**Kick-off: volleyball walker for a player with multiple sclerosis**

A club player has lost the strength to stand through a game. He wants to play upright, with both hands free for the ball. We will build him a multi-legged sports walker: an unpowered rolling frame that holds him at the hips, takes his weight when his legs give out, and moves as he pushes with his feet. We make one, to order.

**The player**
- 1.8 m tall and 100 kg, at times with all his weight on the seat.
- Hips 370 mm wide and 250 mm deep. Seat height adjustable from 750 to 850 mm.
- Below the seat he needs 300 mm clear all round his centre line to step.

**On court**
- Smooth indoor floor, any direction, up to 2 m/s. With his full weight aboard it should start at a push of 30 N or less.
- If any one wheel fails, it must stay up while he reaches and moves his weight 250 mm off centre.
- He can't see behind him. A wheel stopped dead at 1.2 m/s must not damage the frame.
- People will tread on it. Any level bar below knee height must take 1,000 N.
- Above 0.5 m, neither he nor other players should meet bare, hard parts.

**Getting it there**
- It rolls through the hall's double doors, 1.6 m clear.
- One helper lifts it over a sill: 18 kg at most. The helper also gets him in and out.

**Making it**
- Materials and bought parts should stay under 900 euros, with no tooling bought for the job.
- We are a small workshop for adapted sports gear. We have no welder and no tube bender, and one fitter will build it.
- Worn wheels must be replaceable with ordinary spanners.

**Design reasoning**

## What the game does to the frame

The seat carries 1,000 N. The hardest case is a wheel stopped dead while he backs up. With about 14 kg of frame, 1,120 N acts some 0.5 m ahead of the rear wheel and 0.95 m up. Tipping starts at 1,120 × 0.5 / 0.95 = 590 N, so I design for 600 N at floor level. For a kick against a wheel I take 250 N from any side.

## How many legs

The lost-wheel rule decides this. Each caster needs about 39 mm to swing, so the feet may span 1,522 mm in the doorway. I deduct 18 mm for caster trail and 50 mm because he sits behind the middle.

| Legs | Margin to the tipping line, one wheel gone | Verdict |
|---|---|---|
| Four, square | none: the line runs through the centre | out |
| Five, evenly spread, as wide as the doors allow | 192 mm | under 250 |
| Six, feet 526 to 778 mm out | 291 mm | chosen |

The two front side legs end in forks, which makes eight casters. If the front wheel fails, the forks still hold him 540 mm ahead of centre; single feet would hold at 372.

## A frame without welding or bending

| Frame | For | Against |
|---|---|---|
| Bent and welded aluminium | light, strong | needs a bender, a welder and a jig for one frame |
| Straight tube in clamp fittings | can be adjusted | over 50 metal fittings strain the 900 euros |
| ABS drain pipe, cemented | cheap stock bends, only a saw needed | yields at 31 to 35 MPa |

Drain pipe wins on cost and tooling; its weakness shapes the rest. The frame takes 62 stock fittings and 5.4 m of 1-1/2 inch pipe, 48.3 mm outside with a 3.7 mm wall. A kick of 250 N, 513 mm below the lowest brace, gives 128 N m, or 24 MPa. The next size down, 42.2 × 3.6, would reach 33 MPa and could yield. On the worst-placed wheel a kick brings the chosen pipe to an estimated 28 MPa.

## Legs that step outward

With 45 and 90 degree bends there are three ways down from hip height.

| Leg | Result |
|---|---|
| 45 degrees all the way | feet 1.1 m out; won't pass the doors |
| One long slope, then upright | wide enough, but room for only one level of braces, all long |
| Short slope, then steps | wide enough, with uprights at two heights |

The side legs take two steps and the rear leg one. The front leg falls in 45 degree stages.

## Keeping the legs from spreading

Casters can't resist spreading. The rear one carries an estimated 350 N, 287 mm outside its ring joint. That is 100 N m, or 19 MPa in bare pipe, for as long as he sits. Six steel braces therefore close a hexagon about 700 mm up, and four more run round the sides and back near 520 mm.

The longest brace has 492 mm between bolts. A 100 mm wide foot at 1,000 N bends it with 250 × (492 − 50) = 110 N m. In 22.2 × 1.2 tube that is 280 MPa, against 355 at yield. The four short braces have a 0.8 mm wall.

Each end is pressed flat and held by one M8 bolt between the ears of a fence band, so no pipe is drilled. The lowest band on each post stands on a hub, a cemented collar or a sheath shoulder, because friction alone can't be trusted.

Low in the two front bays the front leg slopes, which leaves no upright for a band. Polyester cords, 5 mm and good for 7 kN, tie it to its neighbours there.

## What he backs into

600 N at the rear wheel gives 600 × 513 = 308 N m at the lowest brace: 57 MPa in bare pipe, which fails. An aluminium liner 350 mm long brings its own peak to about 190 MPa, against 240 at yield. Below the liner the pipe sees 600 × 220 = 132 N m, or 25 MPa.

The two rear side shins get 150 mm liners. A liner alone would pass the load to the bare bend above, so 0.8 mm of woven glass and epoxy covers both side knees, and the rear leg from just below its lowest bands up to the ring.

## Hip ring, saddle and belt

Eight 45 degree bends and six tees make an octagon at 940 mm. Inside padding and belt it leaves about 410 × 275 mm. The belt draws in from 1,120 to 900 mm.

The saddle is 15 mm plywood under 20 mm foam: 170 to 190 mm wide at the sit bones, 56 between the thighs. It hangs on three bought straps, which set its height. Rigid posts would stand in his stride.

## Wheels and their mounts

Nothing is driven; every swivel and wheel turns freely. At 2 m/s a 40 mm wheel turns at 950 rpm. Polyurethane running on an 8 mm bush, at a friction of 0.4, would cost 1,120 × 0.4 × 4/20 = 90 N. Each wheel therefore has two sealed ball bearings. The casters are rated at 60 kg.

A stock coupling at each ankle holds a turned plug with a brass M10 insert. A serrated washer locks the stem, and its 17 mm hexagon stays within a spanner's reach.

## Pieces and how they are made

| Piece | Material | Process and what it asks |
|---|---|---|
| Pipes, band collars | ABS | sawn square |
| Fittings | ABS | bought; sockets 19 mm deep |
| Liners | aluminium 6061-T6 | sawn, skimmed to 39.6 mm for the tightest pipe bore |
| Sheaths | glass fibre laminate | bought tape, wound on wet; hubs need a taper |
| Braces | S355 steel | cut, ends flattened and punched |
| Bands | aluminium | bought |
| Foot plugs; inserts | ABS; brass C360 | turned |
| Saddle board | plywood | routed; edges rounded for webbing |
| Post and brace sleeves, saddle pad | foam | laser-cut from mat; open slots clear the braces |
| Short sleeves, gores | foam | sawn from slit pipe insulation |
| Bent pads, tee pads | foam | bought insulation, cut as fitted |
| Casters, straps, belt, cords, tape | various | bought |

## Building and servicing it

1. Fit the frame together dry over a full-size floor plan and mark every socket.
2. Cement the ring as two halves and join them.
3. Cement the legs, sliding bands and collars on as each post goes in. The liners are bonded into their shins first.
4. Wind the glass tape, let it cure, then bolt in the braces.
5. Fit couplings, plugs and casters, then knot the cords on.
6. Proof-load to 1,500 N and make the dead stops with ballast, before foam and tape hide the joints.
7. Pad, tape, and hang the saddle and belt.

Casters unscrew. A brace comes out once the foam and tape over its bolts are cut open. The cemented frame doesn't come apart. There is no wiring.

## Check against the brief

| Target | Verdict |
|---|---|
| 100 kg on the seat | to be tested; pipe estimated at 7 MPa, and at 15 with all his weight on one side of the ring |
| Hips 370 × 250 mm | met: about 410 × 275 |
| Seat 750 to 850 mm | to be tested at the fitting; straps intended for 720 to 870 |
| 300 mm clear to step | met: 332 mm at the upper side braces, and 309 mm at the front and rear slopes with the seat at 850 |
| 2 m/s, starts at 30 N | to be tested; about 20 N estimated |
| One wheel lost, weight 250 mm off | met against tipping: 291 mm; the frame's strength on the other wheels is to be tested |
| Dead stop at 1.2 m/s | **missed**: one fork wheel brings its leg to an estimated 42 MPa; it just holds from 0.8 m/s. The front leg and the rear side legs are at their limit. Glass sheaths, their plies worked out for 1.2 m/s, must cover the weak stretches of all these legs |
| 1,000 N on a level bar | bars met: 280 MPa in the longest brace; 1,000 × 80 mm gives 15 MPa in a lower step. Bands to be tested with a foot close to the post |
| Nothing hard above 0.5 m | **missed in places**: foam runs the full length of every slope, and it covers the ring's tees up to their branches and all upper bends but one. The buckles of the saddle and belt are bare, as is the saddle's plywood beside each strap; the bend under the front post has tape but no foam, and so have about 12 mm of hub above and below each tee's branch; the steel edges of most brace ends lie flush with their foam. Foam must cover them all, with flaps over the buckles and over whatever unlatches to let him in |
| 1.6 m doors | met: 1,475 mm with casters turned out |
| 18 kg | to be weighed: 14.2 kg estimated, perhaps 16.2 with all foam and tape; the stronger casters, further sheaths and foam, the latches and the props come on top, and 225 g more on each caster would already use up the 1.8 kg left. If it weighs over 18, the helper must lift it over the sill in its two halves |
| Wheels changed with spanners | met: one 17 mm hexagon each |
| 900 euros, no tooling | not costed; served by drain pipe, fence bands and stock casters |
| In and out with a helper | **missed**: the ring doesn't open, so one helper must lift him over it, or the frame over his head; the belt and the saddle's straps do unbuckle. The ring must part at its side pipes and the side braces come off without slackening their bands, while props hold both halves still and upright, since each half's ring overhangs its wheels; latches and props to be worked out and tested |

A dead stop also loads a caster briefly to about 120 kg, twice its rating. Casters rated for at least 120 kg must replace these, and may be taller and heavier. The walker needs a smooth floor with room to run out.

None of these changes is in the model below yet. They hold up its release, as do the open tests in the table, a dead stop of each wheel at 1.2 m/s with ballast aboard, and a rehearsal of getting in and out. The result must also be weighed and priced.

design.py (build123d, millimetres) builds the pieces and their assembly, and ends with product, the parts list, where each made piece names the folder of its shop programs. Its other words: bodies: what moves as one, the first standing still; joins: how the copies of a body hold; joints: a tree, each at 0 in the pose drawn; rolls: how it runs on the floor; order: each copy with the way it comes from, and how far; show: about six seconds of the product at work; along: threaded on before the wire is fixed; carries: the load of its use; yearly: how many are made in a year; spec: the ratings, loads, sizes and flows of such a product. Part 1 of 3:

FILE: design.py
"""Six-legged a hip ring and six stepped legs of ABS drain pipe on eight casters
braced by steel tubes, padded with foam and wound with tape. The user pushes it with his feet."""
import math
from collections import defaultdict

from build123d import *


# Pipe: 1-1/2 inch schedule 40 ABS, ASTM D2661
PIPE_D, PIPE_WALL = 48.3, 3.7
PIPE_R = PIPE_D / 2
BORE_R = PIPE_R - PIPE_WALL

# Fittings: 1-1/2 inch sockets; bends, tees, wyes and couplings to the drain pattern of ASTM D3311
SOCKET_D, SOCKET_DEPTH = 48.4, 19
HUB_D, HUB_SHOULDER, BODY_D = 56, 3, 49
LEAD_IN = 0.8
QUARTER_R, EIGHTH_R = 44.5, 69  # centre-line radii of the 90 and 45 degree bends
EIGHTH_REACH = EIGHTH_R * math.tan(math.radians(22.5))  # from the corner to the socket's floor
TEE_REACH = 30
# The fork is a double wye, whose spare middle hub is sawn off at the crotch when it is fitted
WYE_NECK, WYE_REACH, WYE_STUB = 29, 79, 60  # from where its axes meet to the upper socket, to the branches' sockets, to the cut
WYE_ARMS = {-45: PIPE_R, 45: PIPE_R - 0.2}  # angle and radius of each branch
COUPLING_STOP = 3
NIPPLE = 2 * SOCKET_DEPTH + 1  # the shortest pipe, between two hubs that all but meet

# Frame. Headings are measured from the front leg, toward the leg's own side.
# No pipe is drilled. Under 100 kg it works at 7 MPa, and at 15 with all the weight on one side of the ring.
# A knock of 250 N on any wheel, from any side, brings it to 28 MPa at most, against 31 to 35 at yield.
FACING = 260
RING_Z = 940
RING_FRONT, RING_SIDE = 228, 104  # sides of the octagon under the padding
RING_DIAGONAL = 2 * (TEE_REACH + NIPPLE + EIGHTH_REACH)
STUB = TEE_REACH + SOCKET_DEPTH + EIGHTH_REACH
SIDE_DROP, END_DROP = 160, 130  # of the 45 degree slope: four side legs; front and rear leg
UPPER_TREAD_Z, UPPER_TREAD_HEADING = 615, 75
UPPER_TREAD = 2 * QUARTER_R + NIPPLE
LOWER_TREAD_Z, LOWER_TREAD = 440, 161
FORK_LEG_HEADING, REAR_SIDE_HEADING = 65, 130
FORK_Z, FORK_HALF = LOWER_TREAD_Z - QUARTER_R - SOCKET_DEPTH - WYE_NECK, 185
FRONT_POST_Z, FRONT_THIGH, FRONT_SHIN = 644, 185, 170  # the front leg falls in two 45 degree steps
FRONT_KNEE_Z = FRONT_POST_Z - FRONT_THIGH - NIPPLE - 2 * EIGHTH_REACH

LINER_TUBE_D, LINER_TUBE_WALL, LINER_D = 41.275, 2.1, 39.6  # 1-5/8 inch tube, skimmed to enter the narrowest bore of ASTM D2661, 39.9
LINERS = {"Rear liner": 350, "Side liner": 150}  # lengths, from the shin's top
SHEATH_T, SHEATH_TAPER, SHEATH_DENSITY = 0.8, 8, 1.7  # three plies, which run down from each hub over the taper; grams a cm3

# Braces: 7/8 inch steel tube, which a foot's 1000 N in its middle bends to 280 MPa at most, against 355 at yield. Each end is
# pressed flat and pinned by one bolt between the ears of a fence band
BRACE_D, BRACE_HOLE = 22.225, 9
BRACE_WALLS = {"Short": 0.8, "Side": 1.2, "Rear": 1.2}
FLAT_WIDTHS = {size: math.pi * (BRACE_D - wall) / 2 + wall for size, wall in BRACE_WALLS.items()}
FLAT_L, FLAT_W, FLAT_RUN_OUT = 28, max(FLAT_WIDTHS.values()), 1.2 * BRACE_D
BRACE_EDGE = 1.5 * BRACE_HOLE  # from a hole to the tube's end
BOLT_AT = 43  # from the post's axis: the flat passes the hubs, and so does a 13 mm socket
# When a band is tight on its post, its ears are still CLOSING_GAP short of the thicker flat, so the bolt's pull goes into the hoop.
# The flat floats on the bolt, and the brace's foam, which is pressed against both posts, keeps it quiet.
# Friction isn't counted on: a post's lowest band stands on a hub, on a cemented collar or on a shoulder of the sheath, and the next on that band
BAND_W, BAND_T, BAND_EAR, BAND_FILLET, CLOSING_GAP = 19, 2.7, 10, 2, 2
EAR_SPACE = 2 * max(BRACE_WALLS.values()) + CLOSING_GAP
EARS = EAR_SPACE + 2 * BAND_T  # across both ears
COLLAR_L = 13  # its cement bears 3.9 kN at 2 MPa
UPPER_BRACE_Z = FRONT_POST_Z + EIGHTH_REACH + SOCKET_DEPTH + BAND_W / 2
LOWER_BRACE_Z = LOWER_TREAD_Z + QUARTER_R + SOCKET_DEPTH + BAND_W / 2
STAGGER = BAND_W
BOLT_D, BOLT_L, BOLT_AF, BOLT_HEAD = 8, 20, 13, 5.3  # ISO 4017 M8 x 20
NUT_H, NUT_COLLAR_H, NUT_COLLAR_D = 6.8, 2.4, 12  # ISO 7040 M8

# Foam: pipe insulation, which is sold with a lengthwise slit
FOAM_D, FOAM_WALL, SLIT = 68, 10.5, 1  # its bore is stretched on the pipe
FOAM_R = FOAM_D / 2
RING_FOAM_D, RING_FOAM_WALL = 76, 11
RING_FOAM_R = RING_FOAM_D / 2
RING_FOAM_REACH = RING_FOAM_D * math.tan(math.radians(22.5))
TEE_GAP = 28  # the ring's bent pads stop this far from a tee's middle, and a tee pad lies between them
GORE = 30  # a quarter bend is padded with three mitred gores
ROOT_LEAD, ROOT_SLIT, SHOULDER_LEAD = 10, 60, 20
FRONT_POST_PAD, KNEE_CUFF = 100, 38
FORK_PAD_START, FORK_PAD_END, FRONT_PAD_END = 38, 24, 80
# Posts and braces are wrapped in foam mat
POST_MAT, EAR_GAP = 10, 20  # degrees of it are left open for a band's ears
BRACE_MAT, BRACE_SEAM, BRACE_PAD_AT = 6, 4, 31  # its seam, in degrees, lies on top
BRACE_FOAM_R = BRACE_D / 2 + BRACE_MAT
FLAT_GAP, FLAT_GAP_L = 32, 42  # degrees and length of the cuts that let the flats' edges through

# Tape: 48 wide, wound with half a lap; its creases are drawn as even ridges
TAPE_LOW, TAPE_HIGH, TAPE_ADVANCE = 0.7, 1.7, 24
BEND_TAPE_LOW, BEND_TAPE_HIGH = 1.8, 2.6  # on quarter bends, where the turns pile up
TEE_WRAP, TEE_COLLAR, RING_WRAP_TURN, ROOT_TURN = 38, 44, 14, 12
ROOT_TAPE = TEE_REACH + SOCKET_DEPTH - TEE_COLLAR
CORNER_GAP = 45 - 2 * RING_WRAP_TURN  # the wedge that the ring's wraps leave at a corner
FRONT_WRAP_BULGE, FRONT_CUFF, CUFF_BULGE, ANKLE_TURN = 10, 50, 6, 22
PLEATS, PLEAT_STEP, PLEAT_ARC, PLEAT_H, HEM = 13, 11, 4, 1, 12  # where the tape gathers on the front post, and the turn that closes it
COLLAR_REACH, COLLAR_FLARE = 54, 3  # of tape that runs from the front post onto its braces
RIGHT_WRAP_START, LEFT_WRAP_START = 48, 62
SEAM_TAPE = 50  # degrees of a pad that the tape along its slit covers
DUCT_TAPE_GSM, RED_TAPE_GSM = 600, 250  # grams a square metre of wrap, three layers

# Ties: a pre-stretched polyester cord carries the load, 1000 N at most, and the tape only covers it. Every end is a closed loop, knotted
# round the bare pipe or bend under the foam
TIE_CORD_D, TIE_SQUEEZE, TIE_KNOT_D = 5, 0.5, 10
PIPE_LOOP_AT, BEND_LOOP_AT = SOCKET_DEPTH + TIE_CORD_D / 2, 7  # along a pipe, and degrees into a bend
TIE_DROP = 25  # degrees: the red tie leaves the left tread below its middle
KNOT = (390, 202, 581)  # of the silver tie, in the plane of its three loops: forward, to the right, up
TIE_WIDTH, TIE_THICK, TIE_END, TIE_FAN, RED_LOOP, LOOP_THICK = 22, 7, 36, 54, 48, 2.4
STRAND_WIDTH, STRAND_THICK, STRAND_FAN, STRAND_LOOP, KNOT_D = 13, 8, 24, 18, 19
TIE_AT_RIGHT, TIE_GAP = 10, 14  # where the tape's loop starts on the right post; degrees of the post's mat that are cut out for the cord
NECK_BARE, NECK_RIDGE, GUSSET_W, GUSSET_H, GUSSET_DROP, GUSSET_L = 4, 3.5, 64, 84, 14, 62

# Saddle: a plywood board, padded on top and round its edge and taped, on the frame's centre line. The sit bones, 110 to 130 apart, lie
# 20 to 50 behind the ring's middle, where it is 170 to 190 wide; it narrows to 56 between the thighs. From the sit bones forward
# it has 18,000 mm2
SADDLE_Z = 796  # its top, set for a player with bent knees; the three straps set it from 720 to 870
BOARD_T, BOARD_ROUND, SADDLE_FOAM, EDGE_FOAM = 15, 4, 20, 6
NOSE_AT, NOSE_L, NOSE_FLARE, WAIST_W = 123, 32, 30, 44  # NOSE_AT: the bar that the front strap goes round
EAR_IN, SEAT_FLANK, SEAT_TAPER = 55, 138, 45  # the rear bars lie EAR_IN inside the ring's corners; from each the seat runs forward, then tapers
BACK_SCOOP, SEAT_R, BOARD_CORNER = 32, 40, 8
# A slot passes a buckle's half, 40 x 8, with its webbing sewn on, so that the straps go through the finished saddle as they are sold
SLOT_L, SLOT_W, SLOT_R, SLOT_CLEAR, SLOT_CHEEK = 44, 12, 3.5, 4, 10
BAR_L = SLOT_L + 2 * SLOT_CHEEK  # the board's width at each strap
# Straps: 25 mm webbing, sold with a buckle sewn on and a stop sewn into the tail. Each is a loop, with its buckle on the side away from
# the body
STRAP_W, STRAP_T, FOLD_R, STITCHED, STITCH_NECK = 25, 2, 5, 25, 20
TAIL_FOLDS, TAIL_FOLD, TAIL_LEAD, TAIL_STOP = 5, 30, 8, 15  # the tail is 200 long, and lies folded under an elastic keeper
KEEPER_W, KEEPER_T = 12, 1
SADDLE_BUCKLE_L, SADDLE_BUCKLE_W, SADDLE_BUCKLE_T = 47, 40, 10  # from bar to bar
FRONT_BUCKLE_AT, REAR_BUCKLE_AT, CORNER_LOOP_R = 38, 60, 43
# The front strap hangs in a bridle of cord, which is hitched round the ring on both sides of the front tee
CORD_D, HITCH_AT, HITCH_D, BRIDLE_REACH = 6, 43, 10, 64

# Belt: a 50 mm gait belt with an adjuster, which slides in four hook-and-loop hangers. Let out, as here, it lines the ring and is
# 1120 round; it draws in to 900
BELT_W, BELT_DEEP, BELT_WIDE, BELT_ACROSS, BELT_R, BELT_TAIL = 50, 282, 414, 342, 45, 200
BUCKLE_L, BUCKLE_W, BUCKLE_T, BUCKLE_BAR = 66, 60, 12, 4  # from bar to bar
BAR_R = (BUCKLE_BAR + STRAP_T) / 2  # of webbing round a buckle's bar
HANGER_AT, HANGER_LAP = 69, 100  # the lap in degrees

# Foot: a turned plug with an M10 insert in a coupling
PLUG_D, PLUG_FLANGE_D, PLUG_FLANGE, PLUG_BORE = 48.2, 50, 3, 14
PLUG_H = PLUG_FLANGE + SOCKET_DEPTH
INSERT_D, INSERT_L, INSERT_FLANGE_D, INSERT_FLANGE = 14.08, PLUG_H, 22, 3
LOCK_D, LOCK_BORE, LOCK_T = 27, 10.25, 1.8  # NF E 25-511 L, M10
CHAMFER = 0.5

# Caster: 40 mm clear wheel, M10 x 25 stem. The rear one carries 36 kg under a seated user
CASTER_H, WHEEL_D, WHEEL_W, TRAIL = 63, 40, 17, 18
STEM_D, STEM_PITCH, STEM_L, STEM_AF, STEM_HEX = 10, 1.5, 25, 17, 9  # the hexagon takes a standard spanner, 7.3 thick
KING_PIN_D, AXLE_D, BUSH_D, PLAY = 8, 5, 8, 0.1
# The wheel runs on two sealed 688-2RS ball bearings, 8 x 16 x 5, greased for life, between the flanges of the axle's bush
BEARING_D, BEARING_W, INNER_RING_D, BUSH_FLANGE_D, WHEEL_BORE = 16, 5, 10.6, 10, 14
SHEET, HEAD_D, FORK_GAP, CROWN_Z = 1.6, 34, 20, 49
UPPER_BALL, UPPER_RACE_D, UPPER_BALLS = 4, 26, 18
LOWER_BALL, LOWER_RACE_D, LOWER_BALLS = 3, 17, 15
RACE_DEPTH = 0.5
CAP_Z = CASTER_H - STEM_HEX - SHEET  # underside of the upper cup
RETAINER_Z = CROWN_Z - SHEET - LOWER_BALL + 2 * RACE_DEPTH  # top of the lower cup
PLUG_Z = CASTER_H + LOCK_T
FOOT_Z = PLUG_Z + PLUG_H + COUPLING_STOP  # where the pipe ends

UP, ON_BASE = Vector(0, 0, 1), (Align.CENTER, Align.CENTER, Align.MIN)


# ---------------------------------------------------------------- centre lines
def toward(heading, side=1):
    return Vector(1, 0, 0).rotate(Axis.Z, FACING + side * heading)


def at_height(point, z):
    return Vector(point.X, point.Y, z)


def frame(origin, z, x=None):
    return Location(Plane(origin=origin, x_dir=x, z_dir=z))


def round_bend(radius, angle):
    """From the start of a bend, which leaves along z and turns toward x, to `angle` further on."""
    return Pos(radius, 0, 0) * Rot(0, angle, 0) * Pos(-radius, 0, 0)


class Route:
    """A centre line through corners. Bend k rounds corner k, and run k is the straight after it."""

    def __init__(self, *corners):
        self.corners = corners

    def way(self, k):
        return (self.corners[k + 1] - self.corners[k]).normalized()

    def square(self, k):
        return abs(self.way(k - 1).dot(self.way(k))) < 0.1

    def reach(self, k):
        if k in (0, len(self.corners) - 1):
            return 0
        return QUARTER_R if self.square(k) else EIGHTH_REACH

    def length(self, k):
        return (self.corners[k + 1] - self.corners[k]).length - self.reach(k) - self.reach(k + 1)

    def bend(self, k, past=0):
        into, out = self.way(k - 1), self.way(k)
        start = frame(self.corners[k] - into * self.reach(k), into, out - into * out.dot(into))
        return start * round_bend(QUARTER_R if self.square(k) else EIGHTH_R, past)

    def point(self, k, along=0):
        return self.corners[k] + self.way(k) * (self.reach(k) + along)

    def run(self, k, along=0, x=None):
        return frame(self.point(k, along), self.way(k), x)


def ring_half(heading):
    """Corners of half the ring, in two routes from the tee at `heading`, one to either side."""
    tee = toward(heading) * (RING_SIDE / 2 + RING_DIAGONAL * math.cos(math.radians(45))) + UP * RING_Z
    near = {s: tee + toward(heading + 90 * s) * (RING_FRONT / 2) for s in (1, -1)}
    far = {s: near[s] + toward(heading + 135 * s) * RING_DIAGONAL for s in (1, -1)}
    return {s: Route(tee, near[s], far[s], far[s] - toward(heading) * RING_SIDE) for s in (1, -1)}


RING = {0: ring_half(0), 180: ring_half(180)}


def leg_top(tee, heading, side, drop):
    root = tee + toward(heading, side) * STUB
    return [tee, root, root + (toward(heading, side) - UP) * drop]


def side_leg(side, rear):
    quarter = RING[180][-side] if rear else RING[0][side]
    corners = leg_top((quarter.corners[1] + quarter.corners[2]) / 2, 135 if rear else 45, side, SIDE_DROP)
    corners.append(at_height(corners[-1], UPPER_TREAD_Z))
    corners.append(corners[-1] + toward(UPPER_TREAD_HEADING, side) * UPPER_TREAD)
    corners.append(at_height(corners[-1], LOWER_TREAD_Z))
    corners.append(corners[-1] + toward(REAR_SIDE_HEADING if rear else FORK_LEG_HEADING, side) * LOWER_TREAD)
    return Route(*corners, at_height(corners[-1], FOOT_Z if rear else FORK_Z))


def front_leg():
    corners = leg_top(RING[0][1].corners[0], 0, 1, END_DROP)
    for z, step in ((FRONT_POST_Z, FRONT_THIGH), (FRONT_KNEE_Z, FRONT_SHIN)):
        corners.append(at_height(corners[-1], z))
        corners.append(corners[-1] + (toward(0) - UP) * step)
    return Route(*corners, at_height(corners[-1], FOOT_Z))


def rear_leg():
    corners = leg_top(RING[180][1].corners[0], 180, 1, END_DROP)
    corners.append(at_height(corners[-1], UPPER_TREAD_Z))
    corners.append(corners[-1] + toward(180) * UPPER_TREAD)
    return Route(*corners, at_height(corners[-1], FOOT_Z))


def fork_branch(leg, side, turn):
    wye = leg.corners[-1]
    ankle = wye + (toward(FORK_LEG_HEADING + turn, side) - UP) * FORK_HALF
    return Route(wye, ankle, at_height(ankle, FOOT_Z))


LEGS = {"left": side_leg(-1, False), "front": front_leg(), "right": side_leg(1, False),
        "right rear": side_leg(1, True), "rear": rear_leg(), "left rear": side_leg(-1, True)}
LEFT, FRONT, RIGHT, RIGHT_REAR, REAR, LEFT_REAR = LEGS.values()
BRANCHES = {f"{name} {end}": fork_branch(LEGS[name], side, turn)
            for name, side in (("left", -1), ("right", 1)) for end, turn in (("fore", -90), ("aft", 90))}
UPPER, LOWER = 2, 4  # the runs that are braced posts

# Each brace: its legs, the post that it is clamped to, its height, its length class
BRACES = [
    ("left", "front", UPPER, UPPER_BRACE_Z, "Short"),
    ("front", "right", UPPER, UPPER_BRACE_Z + STAGGER, "Short"),
    ("right", "right rear", UPPER, UPPER_BRACE_Z, "Side"),
    ("right rear", "rear", UPPER, UPPER_BRACE_Z + STAGGER, "Short"),
    ("rear", "left rear", UPPER, UPPER_BRACE_Z, "Short"),
    ("left rear", "left", UPPER, UPPER_BRACE_Z + STAGGER, "Side"),
    ("right", "right rear", LOWER, LOWER_BRACE_Z + STAGGER, "Side"),
    ("right rear", "rear", LOWER, LOWER_BRACE_Z, "Rear"),
    ("rear", "left rear", LOWER, LOWER_BRACE_Z + STAGGER, "Rear"),
    ("left rear", "left", LOWER, LOWER_BRACE_Z, "Side"),
]


def brace_ends(a, b, post, z):
    return at_height(LEGS[a].corners[post], z), at_height(LEGS[b].corners[post], z)


def span(size):
    start, end = next(brace_ends(*brace[:4]) for brace in BRACES if brace[4] == size)
    return (end - start).length


def braces_at(leg, post):
    """Height and direction of each brace that leaves a post, the higher one first."""
    ends = [brace_ends(leg, b if a == leg else a, k, z) for a, b, k, z, _ in BRACES if k == post and leg in (a, b)]
    return sorted(((start.Z, (end - start).normalized()) for start, end in ends), key=lambda brace: -brace[0])


def post_place(leg, post):
    return LEGS[leg].run(post, x=braces_at(leg, post)[0][1])


def brace_seats(leg, post):
    """The same braces in the post's own frame: distance from its top, and angle about it."""
    plane = Plane(post_place(leg, post))
    return [(plane.origin.Z - z, math.degrees(math.atan2(way.dot(plane.y_dir), way.dot(plane.x_dir)))) for z, way in braces_at(leg, post)]


def seat_plane(distance, angle):
    return Plane(origin=(0, 0, distance), z_dir=Vector(1, 0, 0).rotate(Axis.Z, angle))


# ---------------------------------------------------------------- shared shapes
def sin(angle): return math.sin(math.radians(angle))
def cos(angle): return math.cos(math.radians(angle))


def annulus(outer, inner, place=Location()):
    return place * (Face(Wire.make_circle(outer), [Wire.make_circle(inner)]) if inner else Face(Wire.make_circle(outer)))


def turned(*points, place=Location()):
    """A half section of (radius, z) points, and the axis that it is revolved about."""
    return place * Face(Wire.make_polygon([(r, 0, z) for r, z in points])), Axis.Z.located(place)


def walk(moves):
    """Where a line ends that leaves the origin along z. A move is a straight length, or (radius, angle) for a bend toward x; a negative angle bends toward -x."""
    place = Location()
    for move in moves:
        place = place * (round_bend(math.copysign(*move), move[1]) if isinstance(move, tuple) else Pos(0, 0, move))
    return place


def follow(section, moves):
    """A section carried along the moves."""
    with BuildPart() as part:
        for n, move in enumerate(moves):
            place = walk(moves[:n])
            if isinstance(move, tuple):
                revolve(place * section, Axis((math.copysign(*move), 0, 0), (0, math.copysign(1, move[1]), 0)).located(place), abs(move[1]))
            else:
                extrude(place * section, amount=move, dir=Plane(place).z_dir)
    return part.part


def bent_tube(outer, inner, moves):
    return follow(annulus(outer, inner), moves)


def hub(place):
    """A socket whose floor is at `place` and whose mouth looks along z."""
    r, outer = SOCKET_D / 2, HUB_D / 2
    return turned((BORE_R, -HUB_SHOULDER), (BODY_D / 2 + 1, -HUB_SHOULDER), (outer, 0), (outer, SOCKET_DEPTH - LEAD_IN),
                  (outer - LEAD_IN, SOCKET_DEPTH), (r + LEAD_IN, SOCKET_DEPTH), (r, SOCKET_DEPTH - LEAD_IN), (r, 0), (BORE_R, 0), place=place)


def spigot(place, length):
    """A plain end of the pipe's size, from `place` along z."""
    return turned((BORE_R, 0), (PIPE_R, 0), (PIPE_R, length - LEAD_IN), (PIPE_R - LEAD_IN, length), (BORE_R, length), place=place)


BACKWARD = Rot(180, 0, 0)


def reverse(place):
    """The same bend, entered from its other end."""
    return place * BACKWARD


# ---------------------------------------------------------------- bought fittings
def elbow(radius, angle, street=False):
    with BuildPart() as fitting:
        add(bent_tube(BODY_D / 2, BORE_R, [(radius, angle)]))
        revolve(*(spigot(BACKWARD, SOCKET_DEPTH) if street else hub(BACKWARD)))
        revolve(*hub(round_bend(radius, angle)))
    return fitting.part


def make_quarter_bend(): return elbow(QUARTER_R, 90)
def make_eighth_bend(): return elbow(EIGHTH_R, 45)
def make_street_bend(): return elbow(EIGHTH_R, 45, street=True)
def make_street_quarter_bend(): return elbow(QUARTER_R, 90, street=True)


def make_tee():
    """The run lies along x, the branch along z."""
    with BuildPart() as tee:
        Cylinder(BODY_D / 2, 2 * TEE_REACH, rotation=(0, 90, 0))
        Cylinder(PIPE_R, TEE_REACH, align=ON_BASE)
        for turn in (-90, 0, 90):
            revolve(*hub(Rot(0, turn, 0) * Pos(0, 0, TEE_REACH)))
        Cylinder(BORE_R, 2 * TEE_REACH, rotation=(0, 90, 0), mode=Mode.SUBTRACT)
        Cylinder(BORE_R - 0.5, TEE_REACH, align=ON_BASE, mode=Mode.SUBTRACT)
    return tee.part


def make_wye():
    """A socket toward -z, two at 45 degrees to either side of z, and the stub of the middle run between them."""
    with BuildPart() as wye:
        extrude(annulus(BODY_D / 2, 0, Pos(0, 0, -WYE_NECK)), amount=WYE_NECK + WYE_STUB)
        for turn, r in WYE_ARMS.items():
            extrude(annulus(r, 0, Rot(0, turn, 0)), amount=WYE_REACH)
            revolve(*hub(Rot(0, turn, 0) * Pos(0, 0, WYE_REACH)))
        revolve(*hub(BACKWARD * Pos(0, 0, WYE_NECK)))
        extrude(annulus(BORE_R, 0, Pos(0, 0, -WYE_NECK)), amount=WYE_NECK + WYE_STUB, mode=Mode.SUBTRACT)
        for turn, r in WYE_ARMS.items():
            extrude(annulus(r - PIPE_WALL - 0.3, 0, Rot(0, turn, 0)), amount=WYE_REACH, mode=Mode.SUBTRACT)
    return wye.part


def make_coupling():
    half, r, outer = COUPLING_STOP / 2, SOCKET_D / 2, HUB_D / 2
    end = half + SOCKET_DEPTH
    top = [(outer, end - 2 * LEAD_IN), (outer - 2 * LEAD_IN, end), (r + LEAD_IN, end), (r, end - LEAD_IN), (r, half), (BORE_R, half)]
    with BuildPart() as coupling:
        revolve(*turned(*top, *[(x, -z) for x, z in reversed(top)]))
    return coupling.part


# ---------------------------------------------------------------- sawn pipes
def pipe(length):
    with BuildPart() as part:
        with BuildSketch():
            Circle(PIPE_R)
            Circle(BORE_R, mode=Mode.SUBTRACT)
        extrude(amount=length)
    return part.part


# Cut length of each pipe
PIPES = {
    "Nipple": NIPPLE,
    "Ring front pipe": RING[0][1].length(0) - TEE_REACH,
    "Ring side pipe": RING_SIDE - 2 * EIGHTH_REACH,
    "Side slope pipe": LEFT.length(1),
    "End slope pipe": FRONT.length(1),
    "Upper post": LEFT.length(UPPER),
    "Front post": FRONT.length(UPPER),
    "Rear post": REAR.length(UPPER),
    "Lower post": LEFT.length(LOWER),
    "Rear shin": REAR.length(LOWER),
    "Tread pipe": LEFT.length(5),
    "Side shin": LEFT_REAR.length(6),
    "Front thigh pipe": FRONT.length(3),
    "Front shin pipe": FRONT.length(5),
    "Front ankle pipe": FRONT.length(6),
    "Fork pipe": BRANCHES["left fore"].length(0) - WYE_REACH,
    "Fork ankle pipe": BRANCHES["left fore"].length(1),
}


def make_nipple(): return pipe(PIPES["Nipple"])
def make_ring_front_pipe(): return pipe(PIPES["Ring front pipe"])
def make_ring_side_pipe(): return pipe(PIPES["Ring side pipe"])
def make_side_slope_pipe(): return pipe(PIPES["Side slope pipe"])
def make_end_slope_pipe(): return pipe(PIPES["End slope pipe"])
def make_upper_post(): return pipe(PIPES["Upper post"])
def make_front_post(): return pipe(PIPES["Front post"])
def make_rear_post(): return pipe(PIPES["Rear post"])
def make_lower_post(): return pipe(PIPES["Lower post"])
def make_rear_shin(): return pipe(PIPES["Rear shin"])
def make_tread_pipe(): return pipe(PIPES["Tread pipe"])
def make_side_shin(): return pipe(PIPES["Side shin"])
def make_front_thigh_pipe(): return pipe(PIPES["Front thigh pipe"])
def make_front_shin_pipe(): return pipe(PIPES["Front shin pipe"])
def make_front_ankle_pipe(): return pipe(PIPES["Front ankle pipe"])
def make_fork_pipe(): return pipe(PIPES["Fork pipe"])
def make_fork_ankle_pipe(): return pipe(PIPES["Fork ankle pipe"])


def make_band_collar():
    """A ring sawn off the hub of a spare coupling."""
    with BuildPart() as collar:
        with BuildSketch():
            Circle(HUB_D / 2)
            Circle(SOCKET_D / 2, mode=Mode.SUBTRACT)
        extrude(amount=COLLAR_L)
    return collar.part


# ---------------------------------------------------------------- liners and sheaths of the rear legs
def liner(length):
    """It is bonded into a shin with gap-filling polyurethane, chamfer first, until it is flush with the shin's top."""
    with BuildPart() as part:
        Cylinder(LINER_D / 2, length, align=ON_BASE)
        chamfer(part.edges().filter_by(GeomType.CIRCLE).sort_by(Axis.Z)[-1], CHAMFER)
        Hole(LINER_TUBE_D / 2 - LINER_TUBE_WALL)
    return part.part


def make_rear_liner(): return liner(LINERS["Rear liner"])
def make_side_liner(): return liner(LINERS["Side liner"])


HUB_R, SHEATH_R = HUB_D / 2, PIPE_R + SHEATH_T
FROM_HUB = [(HUB_R, 0), (HUB_R, SOCKET_DEPTH), (PIPE_R, SOCKET_DEPTH + SHEATH_TAPER)]  # what a sheath lies on, from a socket's floor


def hub_to_hub(length):
    return FROM_HUB + [(r, length - z) for r, z in reversed(FROM_HUB)]


def sheath_run(place, *rows):
    """The section of a straight sheath on the (radius, z) rows, and its axis."""
    return turned(*rows, *[(r + SHEATH_T, z) for r, z in reversed(rows)], place=place)


def sheath_bend(place, radius, angle):
    """A sheath on a bend, from one socket's floor to the other's."""
    body = BODY_D / 2
    taper = math.degrees(1.5 * SHEATH_TAPER / radius)
    with BuildPart(mode=Mode.PRIVATE) as sheath:
        for rows in (((HUB_R, 0), (body, taper)), ((body, angle - taper), (HUB_R, angle))):
            loft([annulus(r + SHEATH_T, r, round_bend(radius, past)) for r, past in rows], ruled=True)
        add(round_bend(radius, taper) * bent_tube(body + SHEATH_T, body, [(radius, angle - 2 * taper)]))
    return place * sheath.part


def make_knee_sheath():
    """Over a rear side leg's tread and knee, and the top of its lined shin."""
    tread = PIPES["Tread pipe"]
    with BuildPart() as sheath:
        revolve(*sheath_run(Location(), *hub_to_hub(tread)))
        add(sheath_bend(walk([tread]), QUARTER_R, 90))
        revolve(*sheath_run(walk([tread, (QUARTER_R, 90)]), *FROM_HUB, (PIPE_R, NIPPLE)))
    return sheath.part


def make_rear_sheath():
    """Crossed over the rear tee, then down the leg to below its lowest bands. Extra turns make a shoulder under each pair of bands."""
    tee, hubs = frame(REAR.corners[0], REAR.way(0), toward(90)), TEE_REACH + SOCKET_DEPTH
    seats = {k: max(distance for distance, _ in brace_seats("rear", k)) + BAND_W / 2 for k in (UPPER, LOWER)}
    with BuildPart() as sheath:
        with Locations(tee):
            for grown, mode in ((SHEATH_T, Mode.ADD), (0, Mode.SUBTRACT)):
                Cylinder(HUB_R + grown + PLAY / 2, 2 * hubs, rotation=(0, 90, 0), mode=mode)
                Cylinder(HUB_R + grown, hubs, align=ON_BASE, mode=mode)
        for k in range(1, LOWER + 1):
            add(sheath_bend(REAR.bend(k), *((QUARTER_R, 90) if REAR.square(k) else EIGHTH)))
        revolve(*sheath_run(REAR.run(1), *hub_to_hub(REAR.length(1))))
        revolve(*sheath_run(REAR.run(UPPER), *hub_to_hub(REAR.length(UPPER))))
        revolve(*sheath_run(REAR.run(3), (HUB_R, 0), (HUB_R, NIPPLE)))
        revolve(*sheath_run(REAR.run(LOWER), *FROM_HUB, (PIPE_R, PIPES["Lower post"])))
        for k, seat in seats.items():
            revolve(*turned((SHEATH_R - PLAY, seat), (HUB_R, seat), (HUB_R, seat + COLLAR_L / 2), (SHEATH_R - PLAY, seat + COLLAR_L), place=REAR.run(k)))
    return sheath.part


# ---------------------------------------------------------------- braces
BRACE_AT = BOLT_AT - BRACE_EDGE  # from the post's axis to the tube's end
TUBES = {size: span(size) - 2 * BRACE_AT for size in ("Short", "Side", "Rear")}


def brace(size):
    """A tube along z whose flats and holes face x."""
    length, wall, width = TUBES[size], BRACE_WALLS[size], FLAT_WIDTHS[size]
    shut, sharp = 0.1, 0.04

    def run_out(inset, thick):
        """From the flat to the round, `inset` inside the tube's face."""
        with BuildPart(mode=Mode.PRIVATE) as taper:
            with BuildSketch(Plane.XY.offset(FLAT_L)):
                RectangleRounded(thick, width - 2 * inset, sharp)
            with BuildSketch(Plane.XY.offset(FLAT_L + FLAT_RUN_OUT)):
                RectangleRounded(BRACE_D - 2 * inset - shut, BRACE_D - 2 * inset - shut, BRACE_D / 2 - inset - shut)
            loft(ruled=True)
        return taper.part

    with BuildPart() as tube:
        Box(2 * wall, width, FLAT_L, align=ON_BASE)
        add(run_out(0, 2 * wall))
        add(run_out(wall, shut), mode=Mode.SUBTRACT)
        with Locations(seat_plane(BRACE_EDGE, 0)):
            Cylinder(BRACE_HOLE / 2, BRACE_D, mode=Mode.SUBTRACT)
        extrude(annulus(BRACE_D / 2, BRACE_D / 2 - wall, Pos(0, 0, FLAT_L + FLAT_RUN_OUT)), amount=length / 2 - FLAT_L - FLAT_RUN_OUT)
        mirror(about=Plane.XY.offset(length / 2))
    return tube.part


def make_short_brace(): return brace("Short")
def make_side_brace(): return brace("Side")
def make_rear_brace(): return brace("Rear")


def brace_band(r):
    """As it sits when bolted on a post of radius r along z, with its ears toward x."""
    ear_end, from_axis = BOLT_AT + BAND_EAR, (Align.MIN, Align.CENTER)
    with BuildPart() as band:
        with BuildSketch() as plan:
            Circle(r + BAND_T)
            Rectangle(ear_end, EARS, align=from_axis)
            fillet(plan.vertices().filter_by_position(Axis.X, r, BOLT_AT), BAND_FILLET)
            Circle(r, mode=Mode.SUBTRACT)
            Rectangle(ear_end, EAR_SPACE, align=from_axis, mode=Mode.SUBTRACT)
        extrude(amount=BAND_W / 2, both=True)
        fillet(band.edges().filter_by(Axis.Y).group_by(Axis.X)[-1], BAND_W / 4)
        with Locations((BOLT_AT, 0, 0)):
            Cylinder(BRACE_HOLE / 2, 2 * EARS, rotation=(90, 0, 0), mode=Mode.SUBTRACT)
    return band.part


def make_brace_band(): return brace_band(PIPE_R)
def make_wide_brace_band(): return brace_band(SHEATH_R)


def hexagon(height):
    """The bevelled hexagon of an M8 bolt or nut."""
    corner = BOLT_AF / 2 / cos(30) + 0.1
    with BuildPart() as part:
        with BuildSketch():
            RegularPolygon(BOLT_AF / 2, 6, major_radius=False)
        extrude(amount=height)
        revolve(*turned((0, 0), (BOLT_AF / 2 - 0.1, 0), (corner, 0.8), (corner, height - 0.8), (BOLT_AF / 2 - 0.1, height), (0, height)), mode=Mode.INTERSECT)
    return part.part


def make_brace_bolt():
    with BuildPart() as bolt:
        add(hexagon(BOLT_HEAD))
        extrude(annulus(BOLT_D / 2, 0, BACKWARD), amount=BOLT_L)
        chamfer(bolt.edges().sort_by(Axis.Z)[0], CHAMFER)
    return bolt.part


def make_brace_nut():
    with BuildPart() as nut:
        add(hexagon(NUT_H))
        with Locations((0, 0, NUT_H)):
            Cone(NUT_COLLAR_D / 2, NUT_COLLAR_D / 2 - 1, NUT_COLLAR_H, align=ON_BASE)
        Hole(BOLT_D / 2)
    return nut.part


# ---------------------------------------------------------------- cords of the ties
KNOT_AT = toward(0) * KNOT[0] + toward(90) * KNOT[1] + UP * KNOT[2]
# Each loop: its place, and the radius of its centre line
TIE_LOOPS = {name: (place, r + TIE_CORD_D / 2 - TIE_SQUEEZE) for name, place, r in (
    ("tread", LEFT.run(5, PIPE_LOOP_AT), PIPE_R), ("knee", FRONT.bend(5, BEND_LOOP_AT), BODY_D / 2),
    ("neck", FRONT.bend(3, 22.5), BODY_D / 2), ("thigh", FRONT.bend(4, BEND_LOOP_AT), BODY_D / 2), ("post", RIGHT.run(LOWER, PIPE_LOOP_AT), PIPE_R))}


def loop_side(name, target, drop=0):
    """The point of a loop that faces the target."""
    place, r = TIE_LOOPS[name]
    plane = Plane(place)
    out = target - plane.origin
    out = (out - plane.z_dir * out.dot(plane.z_dir)).normalized()
    return plane.origin + (out * cos(drop) - UP * sin(drop)).normalized() * r


RED_SPAN = loop_side("tread", TIE_LOOPS["knee"][0].position, TIE_DROP), loop_side("knee", TIE_LOOPS["tread"][0].position)
SILVER_SPANS = {name: (KNOT_AT, loop_side(name, KNOT_AT)) for name in ("neck", "thigh", "post")}


def cord_span(start, end, r=TIE_CORD_D / 2):
    return Solid.make_cylinder(r, (end - start).length, Plane(origin=start, z_dir=end - start))


def tie_cord(loops, spans):
    """Each loop is drawn as one turn, without its knot."""
    with BuildPart(mode=Mode.PRIVATE) as cord:
        for place, r in map(TIE_LOOPS.get, loops):
            with Locations(place):
                Torus(r, TIE_CORD_D / 2)
        if len(spans) > 1:
            with Locations(KNOT_AT):
                Sphere(TIE_KNOT_D / 2)
        for start, end in spans:
            add(cord_span(start + (end - start).normalized() * TIE_CORD_D / 2 * (len(spans) > 1), end, TIE_CORD_D / 2 - PLAY))
    return cord.part


def make_red_tie_cord(): return tie_cord(["tread", "knee"], [RED_SPAN])
def make_silver_tie_cord(): return tie_cord(SILVER_SPANS, SILVER_SPANS.values())


def pierced(cover, place, span):
    """A cover that lies at `place`, with a hole for a cord."""
    start, end = ((place.inverse() * Pos(point)).position for point in span)
    past = (end - start).normalized() * TIE_CORD_D
    with BuildPart() as part:
        add(cover)
        add(cord_span(start - past, end + past, TIE_CORD_D / 2 + PLAY), mode=Mode.SUBTRACT)
    return part.part


# ---------------------------------------------------------------- foam
def insulation(d, wall, slit=0):
    """The section of pipe insulation, with its slit `slit` degrees from x."""
    with BuildSketch(mode=Mode.PRIVATE) as section:
        Circle(d / 2)
        Circle(d / 2 - wall, mode=Mode.SUBTRACT)
        Rectangle(d, SLIT, rotation=slit, align=(Align.MIN, Align.CENTER), mode=Mode.SUBTRACT)
    return section.face()


def sleeve(length):
    with BuildPart() as part:
        extrude(insulation(FOAM_D, FOAM_WALL), amount=length)
    return part.part


SLEEVES = {"Short sleeve": NIPPLE, "Tread sleeve": LEFT.length(5), "Knee cuff": KNEE_CUFF}  # cut lengths


def make_short_sleeve(): return sleeve(SLEEVES["Short sleeve"])
def make_tread_sleeve(): return sleeve(SLEEVES["Tread sleeve"])
def make_knee_cuff(): return sleeve(SLEEVES["Knee cuff"])


def post_mat(leg, k, length=None):
    """Its edges meet at the higher brace; the lower one gets a slot that is open to the lower edge."""
    length = length or LEGS[leg].length(k)
    return FOAM_R, POST_MAT, length, EAR_GAP, [(angle % 360, EAR_GAP, distance - FLAT_W / 2 - SLIT, length) for distance, angle in brace_seats(leg, k)[1:]]


def notched_for_tie(r, thickness, length, seam, cuts):
    """The right leg's lower mat has a slot for the silver tie's cord, open to its upper edge."""
    knot = (post_place("right", LOWER).inverse() * Pos(KNOT_AT)).position
    return r, thickness, length, seam, [*cuts, (math.degrees(math.atan2(knot.Y, knot.X)) % 360, TIE_GAP, 0, PIPE_LOOP_AT + TIE_CORD_D)]


def brace_mat(size):
    length = span(size) - 2 * BRACE_PAD_AT
    return BRACE_FOAM_R, BRACE_MAT, length, BRACE_SEAM, [(angle, FLAT_GAP, z, z + FLAT_GAP_L) for angle in (0, 180) for z in (0, length - FLAT_GAP_L)]


# Each wrapped piece of mat: outer radius, thickness, length, the degrees between its edges, and its cuts (angle, degrees, from, to)
POST_MATS = {
    "Fork leg upper sleeve": post_mat("left", UPPER),
    "Rear side upper sleeve": post_mat("right rear", UPPER),
    "Front post sleeve": post_mat("front", UPPER, FRONT_POST_PAD),
    "Rear post sleeve": post_mat("rear", UPPER),
    "Fork leg lower sleeve": post_mat("left", LOWER),
    "Right lower sleeve": notched_for_tie(*post_mat("right", LOWER)),
    "Rear side lower sleeve": post_mat("right rear", LOWER),
    "Rear shin sleeve": post_mat("rear", LOWER, LEFT.length(LOWER)),
}
MATS = {**POST_MATS, **{f"{size} brace sleeve": brace_mat(size) for size in TUBES}}


def mat(r, thickness, length, seam, cuts):
    inner = r - thickness
    with BuildPart() as part:
        revolve(*turned((inner, 0), (r, 0), (r, length), (inner, length), place=Rot(0, 0, seam / 2)), 360 - seam)
        for angle, arc, start, end in cuts:
            revolve(*turned((inner - 1, start), (r + 1, start), (r + 1, end), (inner - 1, end), place=Rot(0, 0, angle - arc / 2)), arc, mode=Mode.SUBTRACT)
    return part.part


def make_fork_leg_upper_sleeve(): return mat(*MATS["Fork leg upper sleeve"])
def make_rear_side_upper_sleeve(): return mat(*MATS["Rear side upper sleeve"])
def make_front_post_sleeve(): return mat(*MATS["Front post sleeve"])
def make_rear_post_sleeve(): return mat(*MATS["Rear post sleeve"])
def make_fork_leg_lower_sleeve(): return mat(*MATS["Fork leg lower sleeve"])
def make_right_lower_sleeve(): return mat(*MATS["Right lower sleeve"])
def make_rear_side_lower_sleeve(): return mat(*MATS["Rear side lower sleeve"])
def make_rear_shin_sleeve(): return mat(*MATS["Rear shin sleeve"])
def make_short_brace_sleeve(): return mat(*MATS["Short brace sleeve"])
def make_side_brace_sleeve(): return mat(*MATS["Side brace sleeve"])
def make_rear_brace_sleeve(): return mat(*MATS["Rear brace sleeve"])


GORE_L = 2 * QUARTER_R * math.sin(math.radians(GORE / 2))


def make_gore():
    """A slice of insulation, mitred at both ends and short on its +x side."""
    with BuildPart() as gore:
        extrude(Pos(0, 0, -GORE_L) * insulation(FOAM_D, FOAM_WALL), amount=3 * GORE_L)
        split(bisect_by=Plane(Rot(0, -GORE / 2, 0)), keep=Keep.TOP)
        split(bisect_by=Plane(Pos(0, 0, GORE_L) * Rot(0, GORE / 2, 0)), keep=Keep.BOTTOM)
    return gore.part


EIGHTH, RING_BEND = (EIGHTH_R, 45), (RING_FOAM_D, 45)
BACK_EIGHTH = (EIGHTH_R, -45)
FRONT_STRAIGHT = RING_FRONT / 2 - RING_FOAM_REACH  # from a tee's middle to the foam's bend
DIAGONAL_STRAIGHT = RING_DIAGONAL / 2 - RING_FOAM_REACH
SIDE_STRAIGHT = RING_SIDE - 2 * RING_FOAM_REACH
FORK_PAD = BRANCHES["left fore"].length(0) - FORK_PAD_START
THIGH_PAD_PLACE, SHIN_PAD_PLACE = FRONT.bend(4) * Pos(0, 0, -FRONT.length(3)), FRONT.bend(5) * Pos(0, 0, -NIPPLE / 2)
# Pads over the gentle bends are lengths of bought insulation: each is cut off with a knife as it is fitted, opened at its slit,
# and takes its bend from what it covers. Diameter, wall, centre line, and the slit's angle from the inside of the first bend
PADS = {
    "Ring corner pad": (RING_FOAM_D, RING_FOAM_WALL, [FRONT_STRAIGHT - TEE_GAP, RING_BEND, DIAGONAL_STRAIGHT - TEE_GAP], 0),
    "Ring side pad": (RING_FOAM_D, RING_FOAM_WALL, [DIAGONAL_STRAIGHT - TEE_GAP, RING_BEND, SIDE_STRAIGHT / 2], 0),
    "Tee pad": (RING_FOAM_D, RING_FOAM_WALL, [2 * TEE_GAP], 0),
    "Root pad": (FOAM_D, FOAM_WALL, [ROOT_LEAD, EIGHTH, FRONT.length(1) - SHOULDER_LEAD], ROOT_SLIT),
    "Right root pad": (FOAM_D, FOAM_WALL, [ROOT_LEAD, EIGHTH, LEFT.length(1) - SHOULDER_LEAD], -ROOT_SLIT),
    "Long root pad": (FOAM_D, FOAM_WALL, [ROOT_LEAD, EIGHTH, LEFT.length(1) - SHOULDER_LEAD], 0),
    "Shoulder pad": (FOAM_D, FOAM_WALL, [SHOULDER_LEAD, EIGHTH], 0),
    "Fork pad": (FOAM_D, FOAM_WALL, [FORK_PAD, EIGHTH, FORK_PAD_END], 0),
    "Front thigh pad": (FOAM_D, FOAM_WALL, [FRONT.length(3), EIGHTH, NIPPLE / 2], 0),
    "Front shin pad": (FOAM_D, FOAM_WALL, [NIPPLE / 2, EIGHTH, FRONT.length(5), BACK_EIGHTH, FRONT_PAD_END], 180),
}


def pad(d, wall, moves, slit):
    return follow(insulation(d, wall, slit), moves)


def past_stub(cover):
    """A cover on a fork's branch, trimmed round the wye's stub."""
    with BuildPart() as part:
        add(cover)
        extrude(annulus(BODY_D / 2 + SLIT, 0, Pos(0, 0, -FORK_PAD_START) * Rot(0, 45, 0)), amount=WYE_STUB + SLIT, mode=Mode.SUBTRACT)
    return part.part


def make_tee_pad():
    """Cut out round the tee's branch, which lies toward x."""
    whole = pad(*PADS["Tee pad"])
    with BuildPart() as part:
        add(whole)
        extrude(annulus(HUB_R + SHEATH_T + PLAY, 0, Pos(0, 0, TEE_GAP) * Rot(0, 90, 0)), amount=RING_FOAM_D, mode=Mode.SUBTRACT)
    return part.part


def make_ring_corner_pad(): return pad(*PADS["Ring corner pad"])
def make_ring_side_pad(): return pad(*PADS["Ring side pad"])
def make_root_pad(): return pad(*PADS["Root pad"])
def make_right_root_pad(): return pad(*PADS["Right root pad"])
def make_long_root_pad(): return pad(*PADS["Long root pad"])
def make_shoulder_pad(): return pad(*PADS["Shoulder pad"])
def make_fork_pad(): return past_stub(pad(*PADS["Fork pad"]))
def make_front_thigh_pad(): return pierced(pad(*PADS["Front thigh pad"]), THIGH_PAD_PLACE, SILVER_SPANS["thigh"])
def make_front_shin_pad(): return pierced(pad(*PADS["Front shin pad"]), SHIN_PAD_PLACE, RED_SPAN)


# ---------------------------------------------------------------- tape
def wrap(r, moves, low=TAPE_LOW, high=TAPE_HIGH):
    """Tape wound on a tube of radius r along the moves. It is `high` thick where two turns lap, and `low` between."""
    place = Location()
    with BuildPart() as tape:
        for move in moves:
            if isinstance(move, tuple):
                radius, angle = move
                rows = 2 * math.ceil(math.radians(angle) * (radius + r) / TAPE_ADVANCE / 1.2)
                for n in range(rows):
                    loft([annulus(r + (low, high)[k % 2], r, place * round_bend(radius, angle * k / rows)) for k in (n, n + 1)], ruled=True, clean=False)
                place = place * round_bend(radius, angle)
            else:
                rows = 2 * math.ceil(move / TAPE_ADVANCE / 1.2)
                revolve(*turned((r, 0), *[(r + (low, high)[n % 2], move * n / rows) for n in range(rows + 1)], (r, move), place=place), clean=False)
                place = place * Pos(0, 0, move)
    return tape.part


def make_band(width): return wrap(FOAM_R, [width])
def make_quarter_wrap(angle): return wrap(FOAM_R, [(QUARTER_R, angle)], BEND_TAPE_LOW, BEND_TAPE_HIGH)
def make_eighth_wrap(): return wrap(FOAM_R, [EIGHTH])
def make_red_knee_wrap(): return pierced(make_eighth_wrap(), FRONT.bend(5), RED_SPAN)
def make_shoulder_wrap(): return wrap(FOAM_R, PADS["Shoulder pad"][2])
def make_root_wrap(): return wrap(FOAM_R, [ROOT_TAPE, (EIGHTH_R, ROOT_TURN)])

def make_root_edge(): return wrap(FOAM_R, [(EIGHTH_R, ROOT_TURN)])
def make_red_ankle_wrap(): return wrap(FOAM_R, [(EIGHTH_R, ANKLE_TURN)])
def make_fork_wrap(width): return past_stub(make_band(width))
def make_brace_wrap(): return wrap(BRACE_FOAM_R, [TAPE_ADVANCE])
def make_ring_front_band(): return wrap(RING_FOAM_R, [HANGER_AT - STRAP_W / 2 - TEE_WRAP])
def make_ring_corner_wrap(): return wrap(RING_FOAM_R, [(RING_FOAM_D, RING_WRAP_TURN)])
def make_ring_diagonal_wrap(): return wrap(RING_FOAM_R, [DIAGONAL_STRAIGHT - TEE_WRAP, (RING_FOAM_D, RING_WRAP_TURN)])
def make_ring_side_wrap(): return wrap(RING_FOAM_R, [DIAGONAL_STRAIGHT - TEE_WRAP, RING_BEND])


def make_ring_patch():
    """Red tape under a corner of the ring: the half on the +y side."""
    with BuildPart() as patch:
        add(bent_tube(RING_FOAM_R + TAPE_LOW, RING_FOAM_R, [(RING_FOAM_D, CORNER_GAP)]))
        split(bisect_by=Plane.XZ, keep=Keep.BOTTOM)
    return patch.part


TEE_PATCH_AT = HITCH_AT + CORD_D / 2 + 1


def make_tee_patch():
    """Red tape under the ring beside the front tee: the half on the -x side."""
    with BuildPart() as patch:
        extrude(annulus(RING_FOAM_R + TAPE_LOW, RING_FOAM_R), amount=HANGER_AT - STRAP_W / 2 - TEE_PATCH_AT)
        split(bisect_by=Plane.YZ, keep=Keep.BOTTOM)
    return patch.part


def make_seam_tape():
    """A strip along the slit of the right leg's root pad."""
    length = PADS["Right root pad"][2][-1]
    with BuildPart() as strip:
        revolve(*turned((FOAM_R, 0), (FOAM_R + TAPE_LOW, 0), (FOAM_R + TAPE_LOW, length), (FOAM_R, length), place=Rot(0, 0, -ROOT_SLIT - SEAM_TAPE / 2)), SEAM_TAPE)
    return strip.part


def make_red_cuff():
    """The bulging wrap that ends the front leg's pad."""
    with BuildPart() as cuff:
        with BuildSketch(Plane.XZ):
            with BuildLine():
                Polyline((FOAM_R + TAPE_LOW, 0), (FOAM_R, 0), (FOAM_R, FRONT_CUFF), (FOAM_R + CUFF_BULGE / 2, FRONT_CUFF))
                ThreePointArc((FOAM_R + CUFF_BULGE / 2, FRONT_CUFF), (FOAM_R + CUFF_BULGE, 0.6 * FRONT_CUFF), (FOAM_R + TAPE_LOW, 0))
            make_face()
        revolve(axis=Axis.Z)
    return cuff.part


def make_tee_wrap():
    """Tape crossed over a tee, from the ring's pads to the leg's."""
    with BuildPart() as tape:
        Cylinder(RING_FOAM_R + LOOP_THICK, 2 * TEE_WRAP, rotation=(0, 90, 0))
        Cylinder(FOAM_R + BEND_TAPE_HIGH, TEE_COLLAR, align=ON_BASE)
        fillet(tape.edges().filter_by(GeomType.CIRCLE).sort_by(Axis.Z)[-1], TAPE_HIGH)
        Cylinder(RING_FOAM_R, 2 * TEE_WRAP, rotation=(0, 90, 0), mode=Mode.SUBTRACT)
        Cylinder(FOAM_R, TEE_COLLAR, align=ON_BASE, mode=Mode.SUBTRACT)
    return tape.part


def make_red_wye_wrap():
    """Tape crossed over a wye, from the knee's cuff to the branches' pads."""
    cuff_end = KNEE_CUFF - SOCKET_DEPTH - WYE_NECK
    with BuildPart() as tape:
        for grown, reach, mode in ((TAPE_LOW, FORK_PAD_START, Mode.ADD), (PLAY / 2, WYE_STUB, Mode.SUBTRACT)):
            extrude(annulus(BODY_D / 2 + grown, 0, Pos(0, 0, cuff_end)), amount=reach - cuff_end, mode=mode)
            for turn, r in WYE_ARMS.items():
                extrude(annulus(r + grown, 0, Rot(0, turn, 0)), amount=reach, mode=mode)
        split(bisect_by=Plane.XY.offset(cuff_end))
    return tape.part


def past_braces(tape, leg, k):
    """Tape on a post is wound past its braces."""
    with BuildPart() as part:
        add(tape)
        for seat in brace_seats(leg, k):
            with BuildSketch(seat_plane(*seat)):
                Circle(BRACE_FOAM_R + TAPE_LOW / 2)
            extrude(amount=COLLAR_REACH, mode=Mode.SUBTRACT)
    return part.part


def post_wrap(leg, k, start, end):
    return past_braces(Pos(0, 0, start) * wrap(FOAM_R, [end - start]), leg, k)


def crossed_wrap(leg, length, bulge, pleats=0, collars=False):
    """Tape that is crossed many times over an upper post's braces."""
    seats = brace_seats(leg, UPPER)
    belly, hem = FOAM_R + bulge, length - HEM
    swell = [(FOAM_R + TAPE_HIGH, HEM), (belly, seats[0][0]), (belly, hem)]
    with BuildPart() as tape:
        revolve(*turned((0, 0), (FOAM_R + TAPE_LOW, 0), *swell, (belly + PLEAT_H, hem), (belly, length), (0, length)))
        for n in range(pleats):
            outside = 180 + seats[1][1] / 2 + (n - (pleats - 1) / 2) * PLEAT_STEP
            revolve(*turned((FOAM_R + TAPE_LOW, HEM), (belly + PLEAT_H, seats[0][0]), (belly - PLEAT_H, hem - PLEAT_H), place=Rot(0, 0, outside - PLEAT_ARC / 2)), PLEAT_ARC)
        if collars:
            with Locations(*(seat_plane(*seat) for seat in seats)):
                Cone(BRACE_FOAM_R + COLLAR_FLARE, BRACE_FOAM_R + TAPE_HIGH, COLLAR_REACH, align=ON_BASE)
        Cylinder(FOAM_R, length, align=ON_BASE, mode=Mode.SUBTRACT)
    return past_braces(tape.part, leg, UPPER)


def make_left_post_wrap(): return crossed_wrap("left", LEFT.length(UPPER), FRONT_WRAP_BULGE / 2)
def make_front_post_wrap(): return crossed_wrap("front", FRONT_POST_PAD, FRONT_WRAP_BULGE, PLEATS, collars=True)
def make_right_upper_wrap(): return post_wrap("right", UPPER, RIGHT_WRAP_START, RIGHT.length(UPPER))
def make_red_left_post_wrap(): return post_wrap("left", LOWER, LEFT_WRAP_START, LEFT.length(LOWER))
def make_right_post_wrap(): return post_wrap("right", LOWER, TIE_AT_RIGHT + STRAND_LOOP, RIGHT.length(LOWER))
def make_red_rear_post_wrap(): return post_wrap("right rear", LOWER, RIGHT_WRAP_START, RIGHT_REAR.length(LOWER))


def strand(start, end, twist):
    """Tape twisted into a cord."""
    section = frame(start, end - start) * Face(Wire([Edge.make_ellipse(STRAND_WIDTH / 2, STRAND_THICK / 2)]))
    return Solid.extrude_linear_with_rotation(section, start, end - start, twist)


def oval(place, width, thickness):
    return place * Face(Wire([Edge.make_ellipse(width / 2, thickness / 2)]))


def make_red_tie():
    """Tape folded over the cord from the left leg's outer tread to the front leg's knee, with a loop round each."""
    start, end = RED_SPAN
    way, length = (end - start).normalized(), (end - start).length
    line = frame(start, way, UP - way * way.Z)
    rows = [(-TIE_END / 4, TIE_END), (TIE_FAN, TIE_WIDTH), (length - TIE_FAN, TIE_WIDTH - 3), (length + TIE_END / 4, TIE_END + TIE_WIDTH)]
    with BuildPart() as tie:
        loft([oval(line * Pos(0, 0, z), width, TIE_THICK) for z, width in rows], ruled=True)
        for loop, width in ((LEFT.run(5), RED_LOOP), (FRONT.run(4), NIPPLE)):
            extrude(annulus(FOAM_R + TAPE_HIGH, 0, loop * Pos(0, 0, -width)), amount=3 * width, mode=Mode.SUBTRACT)
            extrude(annulus(FOAM_R + LOOP_THICK, FOAM_R, loop), amount=width)
        add(FRONT.bend(5) * bent_tube(FOAM_R + LOOP_THICK + PLAY, 0, [EIGHTH]), mode=Mode.SUBTRACT)
        add(cord_span(start, end), mode=Mode.SUBTRACT)
    return tie.part


NECK, NECK_LOOP_R = TIE_LOOPS["neck"]  # the bare bend under the front post
NECK_R = BODY_D / 2 + LOOP_THICK


def make_red_gusset():
    """Red tape that binds the silver tie's upper strand to the neck and the top of the thigh."""
    knot, root = SILVER_SPANS["neck"]
    way, down = (knot - root).normalized(), Plane(NECK).z_dir
    line = frame(root - way * NECK_LOOP_R, way, down - way * down.dot(way))
    tip = STRAND_WIDTH + 2 * TAPE_LOW
    with BuildPart() as gusset:
        loft([oval(line * Pos(GUSSET_DROP, 0, 0), GUSSET_H, GUSSET_W), oval(line * Pos(0, 0, GUSSET_L), tip + 2, tip)], ruled=True)
        add(cord_span(line.position - way, knot, STRAND_WIDTH / 2 + PLAY), mode=Mode.SUBTRACT)
        add(FRONT.bend(3) * bent_tube(NECK_R, 0, [EIGHTH]), mode=Mode.SUBTRACT)
        with Locations(NECK):
            Torus(NECK_LOOP_R, NECK_RIDGE + PLAY, mode=Mode.SUBTRACT)
        extrude(annulus(FOAM_R + BEND_TAPE_HIGH, 0, FRONT.run(3, -HUB_SHOULDER)), amount=GUSSET_H, mode=Mode.SUBTRACT)
        extrude(annulus(GUSSET_H, 0, reverse(FRONT.bend(3) * Pos(0, 0, HUB_SHOULDER))), amount=GUSSET_H, mode=Mode.SUBTRACT)
    return gusset.part


def make_silver_tie():
    """Tape twisted round the three cords and their knot. It is wound on round the front leg's neck, and fans out to a loop on the right leg."""
    knot, root = SILVER_SPANS["post"]
    way = (knot - root).normalized()
    fan = frame(root, way, UP - way * way.Z)
    with BuildPart() as tie:
        with Locations(knot):
            Sphere(KNOT_D / 2)
        for end, twist in ((SILVER_SPANS["neck"][1], 270), (SILVER_SPANS["thigh"][1], 360), (root, 450)):
            add(strand(knot, end, twist))
        loft([oval(fan * Pos((STRAND_FAN - STRAND_WIDTH) / 4, 0, 0), STRAND_FAN, STRAND_WIDTH + 2), oval(fan * Pos(0, 0, TIE_FAN), STRAND_THICK - 1, STRAND_THICK - 2)], ruled=True)
        add(FRONT.bend(3, NECK_BARE) * bent_tube(NECK_R, 0, [(EIGHTH_R, 45 - 2 * NECK_BARE)]))
        with Locations(NECK):
            Torus(NECK_LOOP_R, NECK_RIDGE)
            Torus(NECK_LOOP_R, TIE_CORD_D / 2 + PLAY, mode=Mode.SUBTRACT)
        add(FRONT.bend(3) * bent_tube(BODY_D / 2, 0, [EIGHTH]), mode=Mode.SUBTRACT)
        add(FRONT.bend(4) * Pos(0, 0, -NIPPLE) * bent_tube(FOAM_R + TAPE_HIGH, 0, [NIPPLE, EIGHTH]), mode=Mode.SUBTRACT)
        extrude(annulus(FOAM_R + TAPE_HIGH + PLAY, 0, RIGHT.run(LOWER, -FOAM_R)), amount=3 * FOAM_R, mode=Mode.SUBTRACT)
        add(post_place("right", LOWER) * past_braces(Pos(0, 0, TIE_AT_RIGHT) * bent_tube(FOAM_R + LOOP_THICK, FOAM_R, [STRAND_LOOP]), "right", LOWER))
        with Locations(knot):
            Sphere(TIE_KNOT_D / 2, mode=Mode.SUBTRACT)
        for start, end in SILVER_SPANS.values():
            add(cord_span(start + (end - start).normalized() * TIE_CORD_D * 0.7, end), mode=Mode.SUBTRACT)
    return tie.part


# ---------------------------------------------------------------- harness: saddle and belt
def ring_bend(quarter, k, past=0):
    """Like Route.bend, for the ring's foam, which takes a wider bend than the fitting in it."""
    return quarter.bend(k) * Pos(0, 0, EIGHTH_REACH - RING_FOAM_REACH) * round_bend(RING_FOAM_D, past)


# The saddle's own frame: x forward, z up from the board's underside, on the ring's axis
SADDLE_PLACE = frame(UP * (SADDLE_Z - SADDLE_FOAM - BOARD_T), UP, toward(0))
REAR_CORNERS = {side: ring_bend(quarter, 1, 22.5) for side, quarter in RING[180].items()}
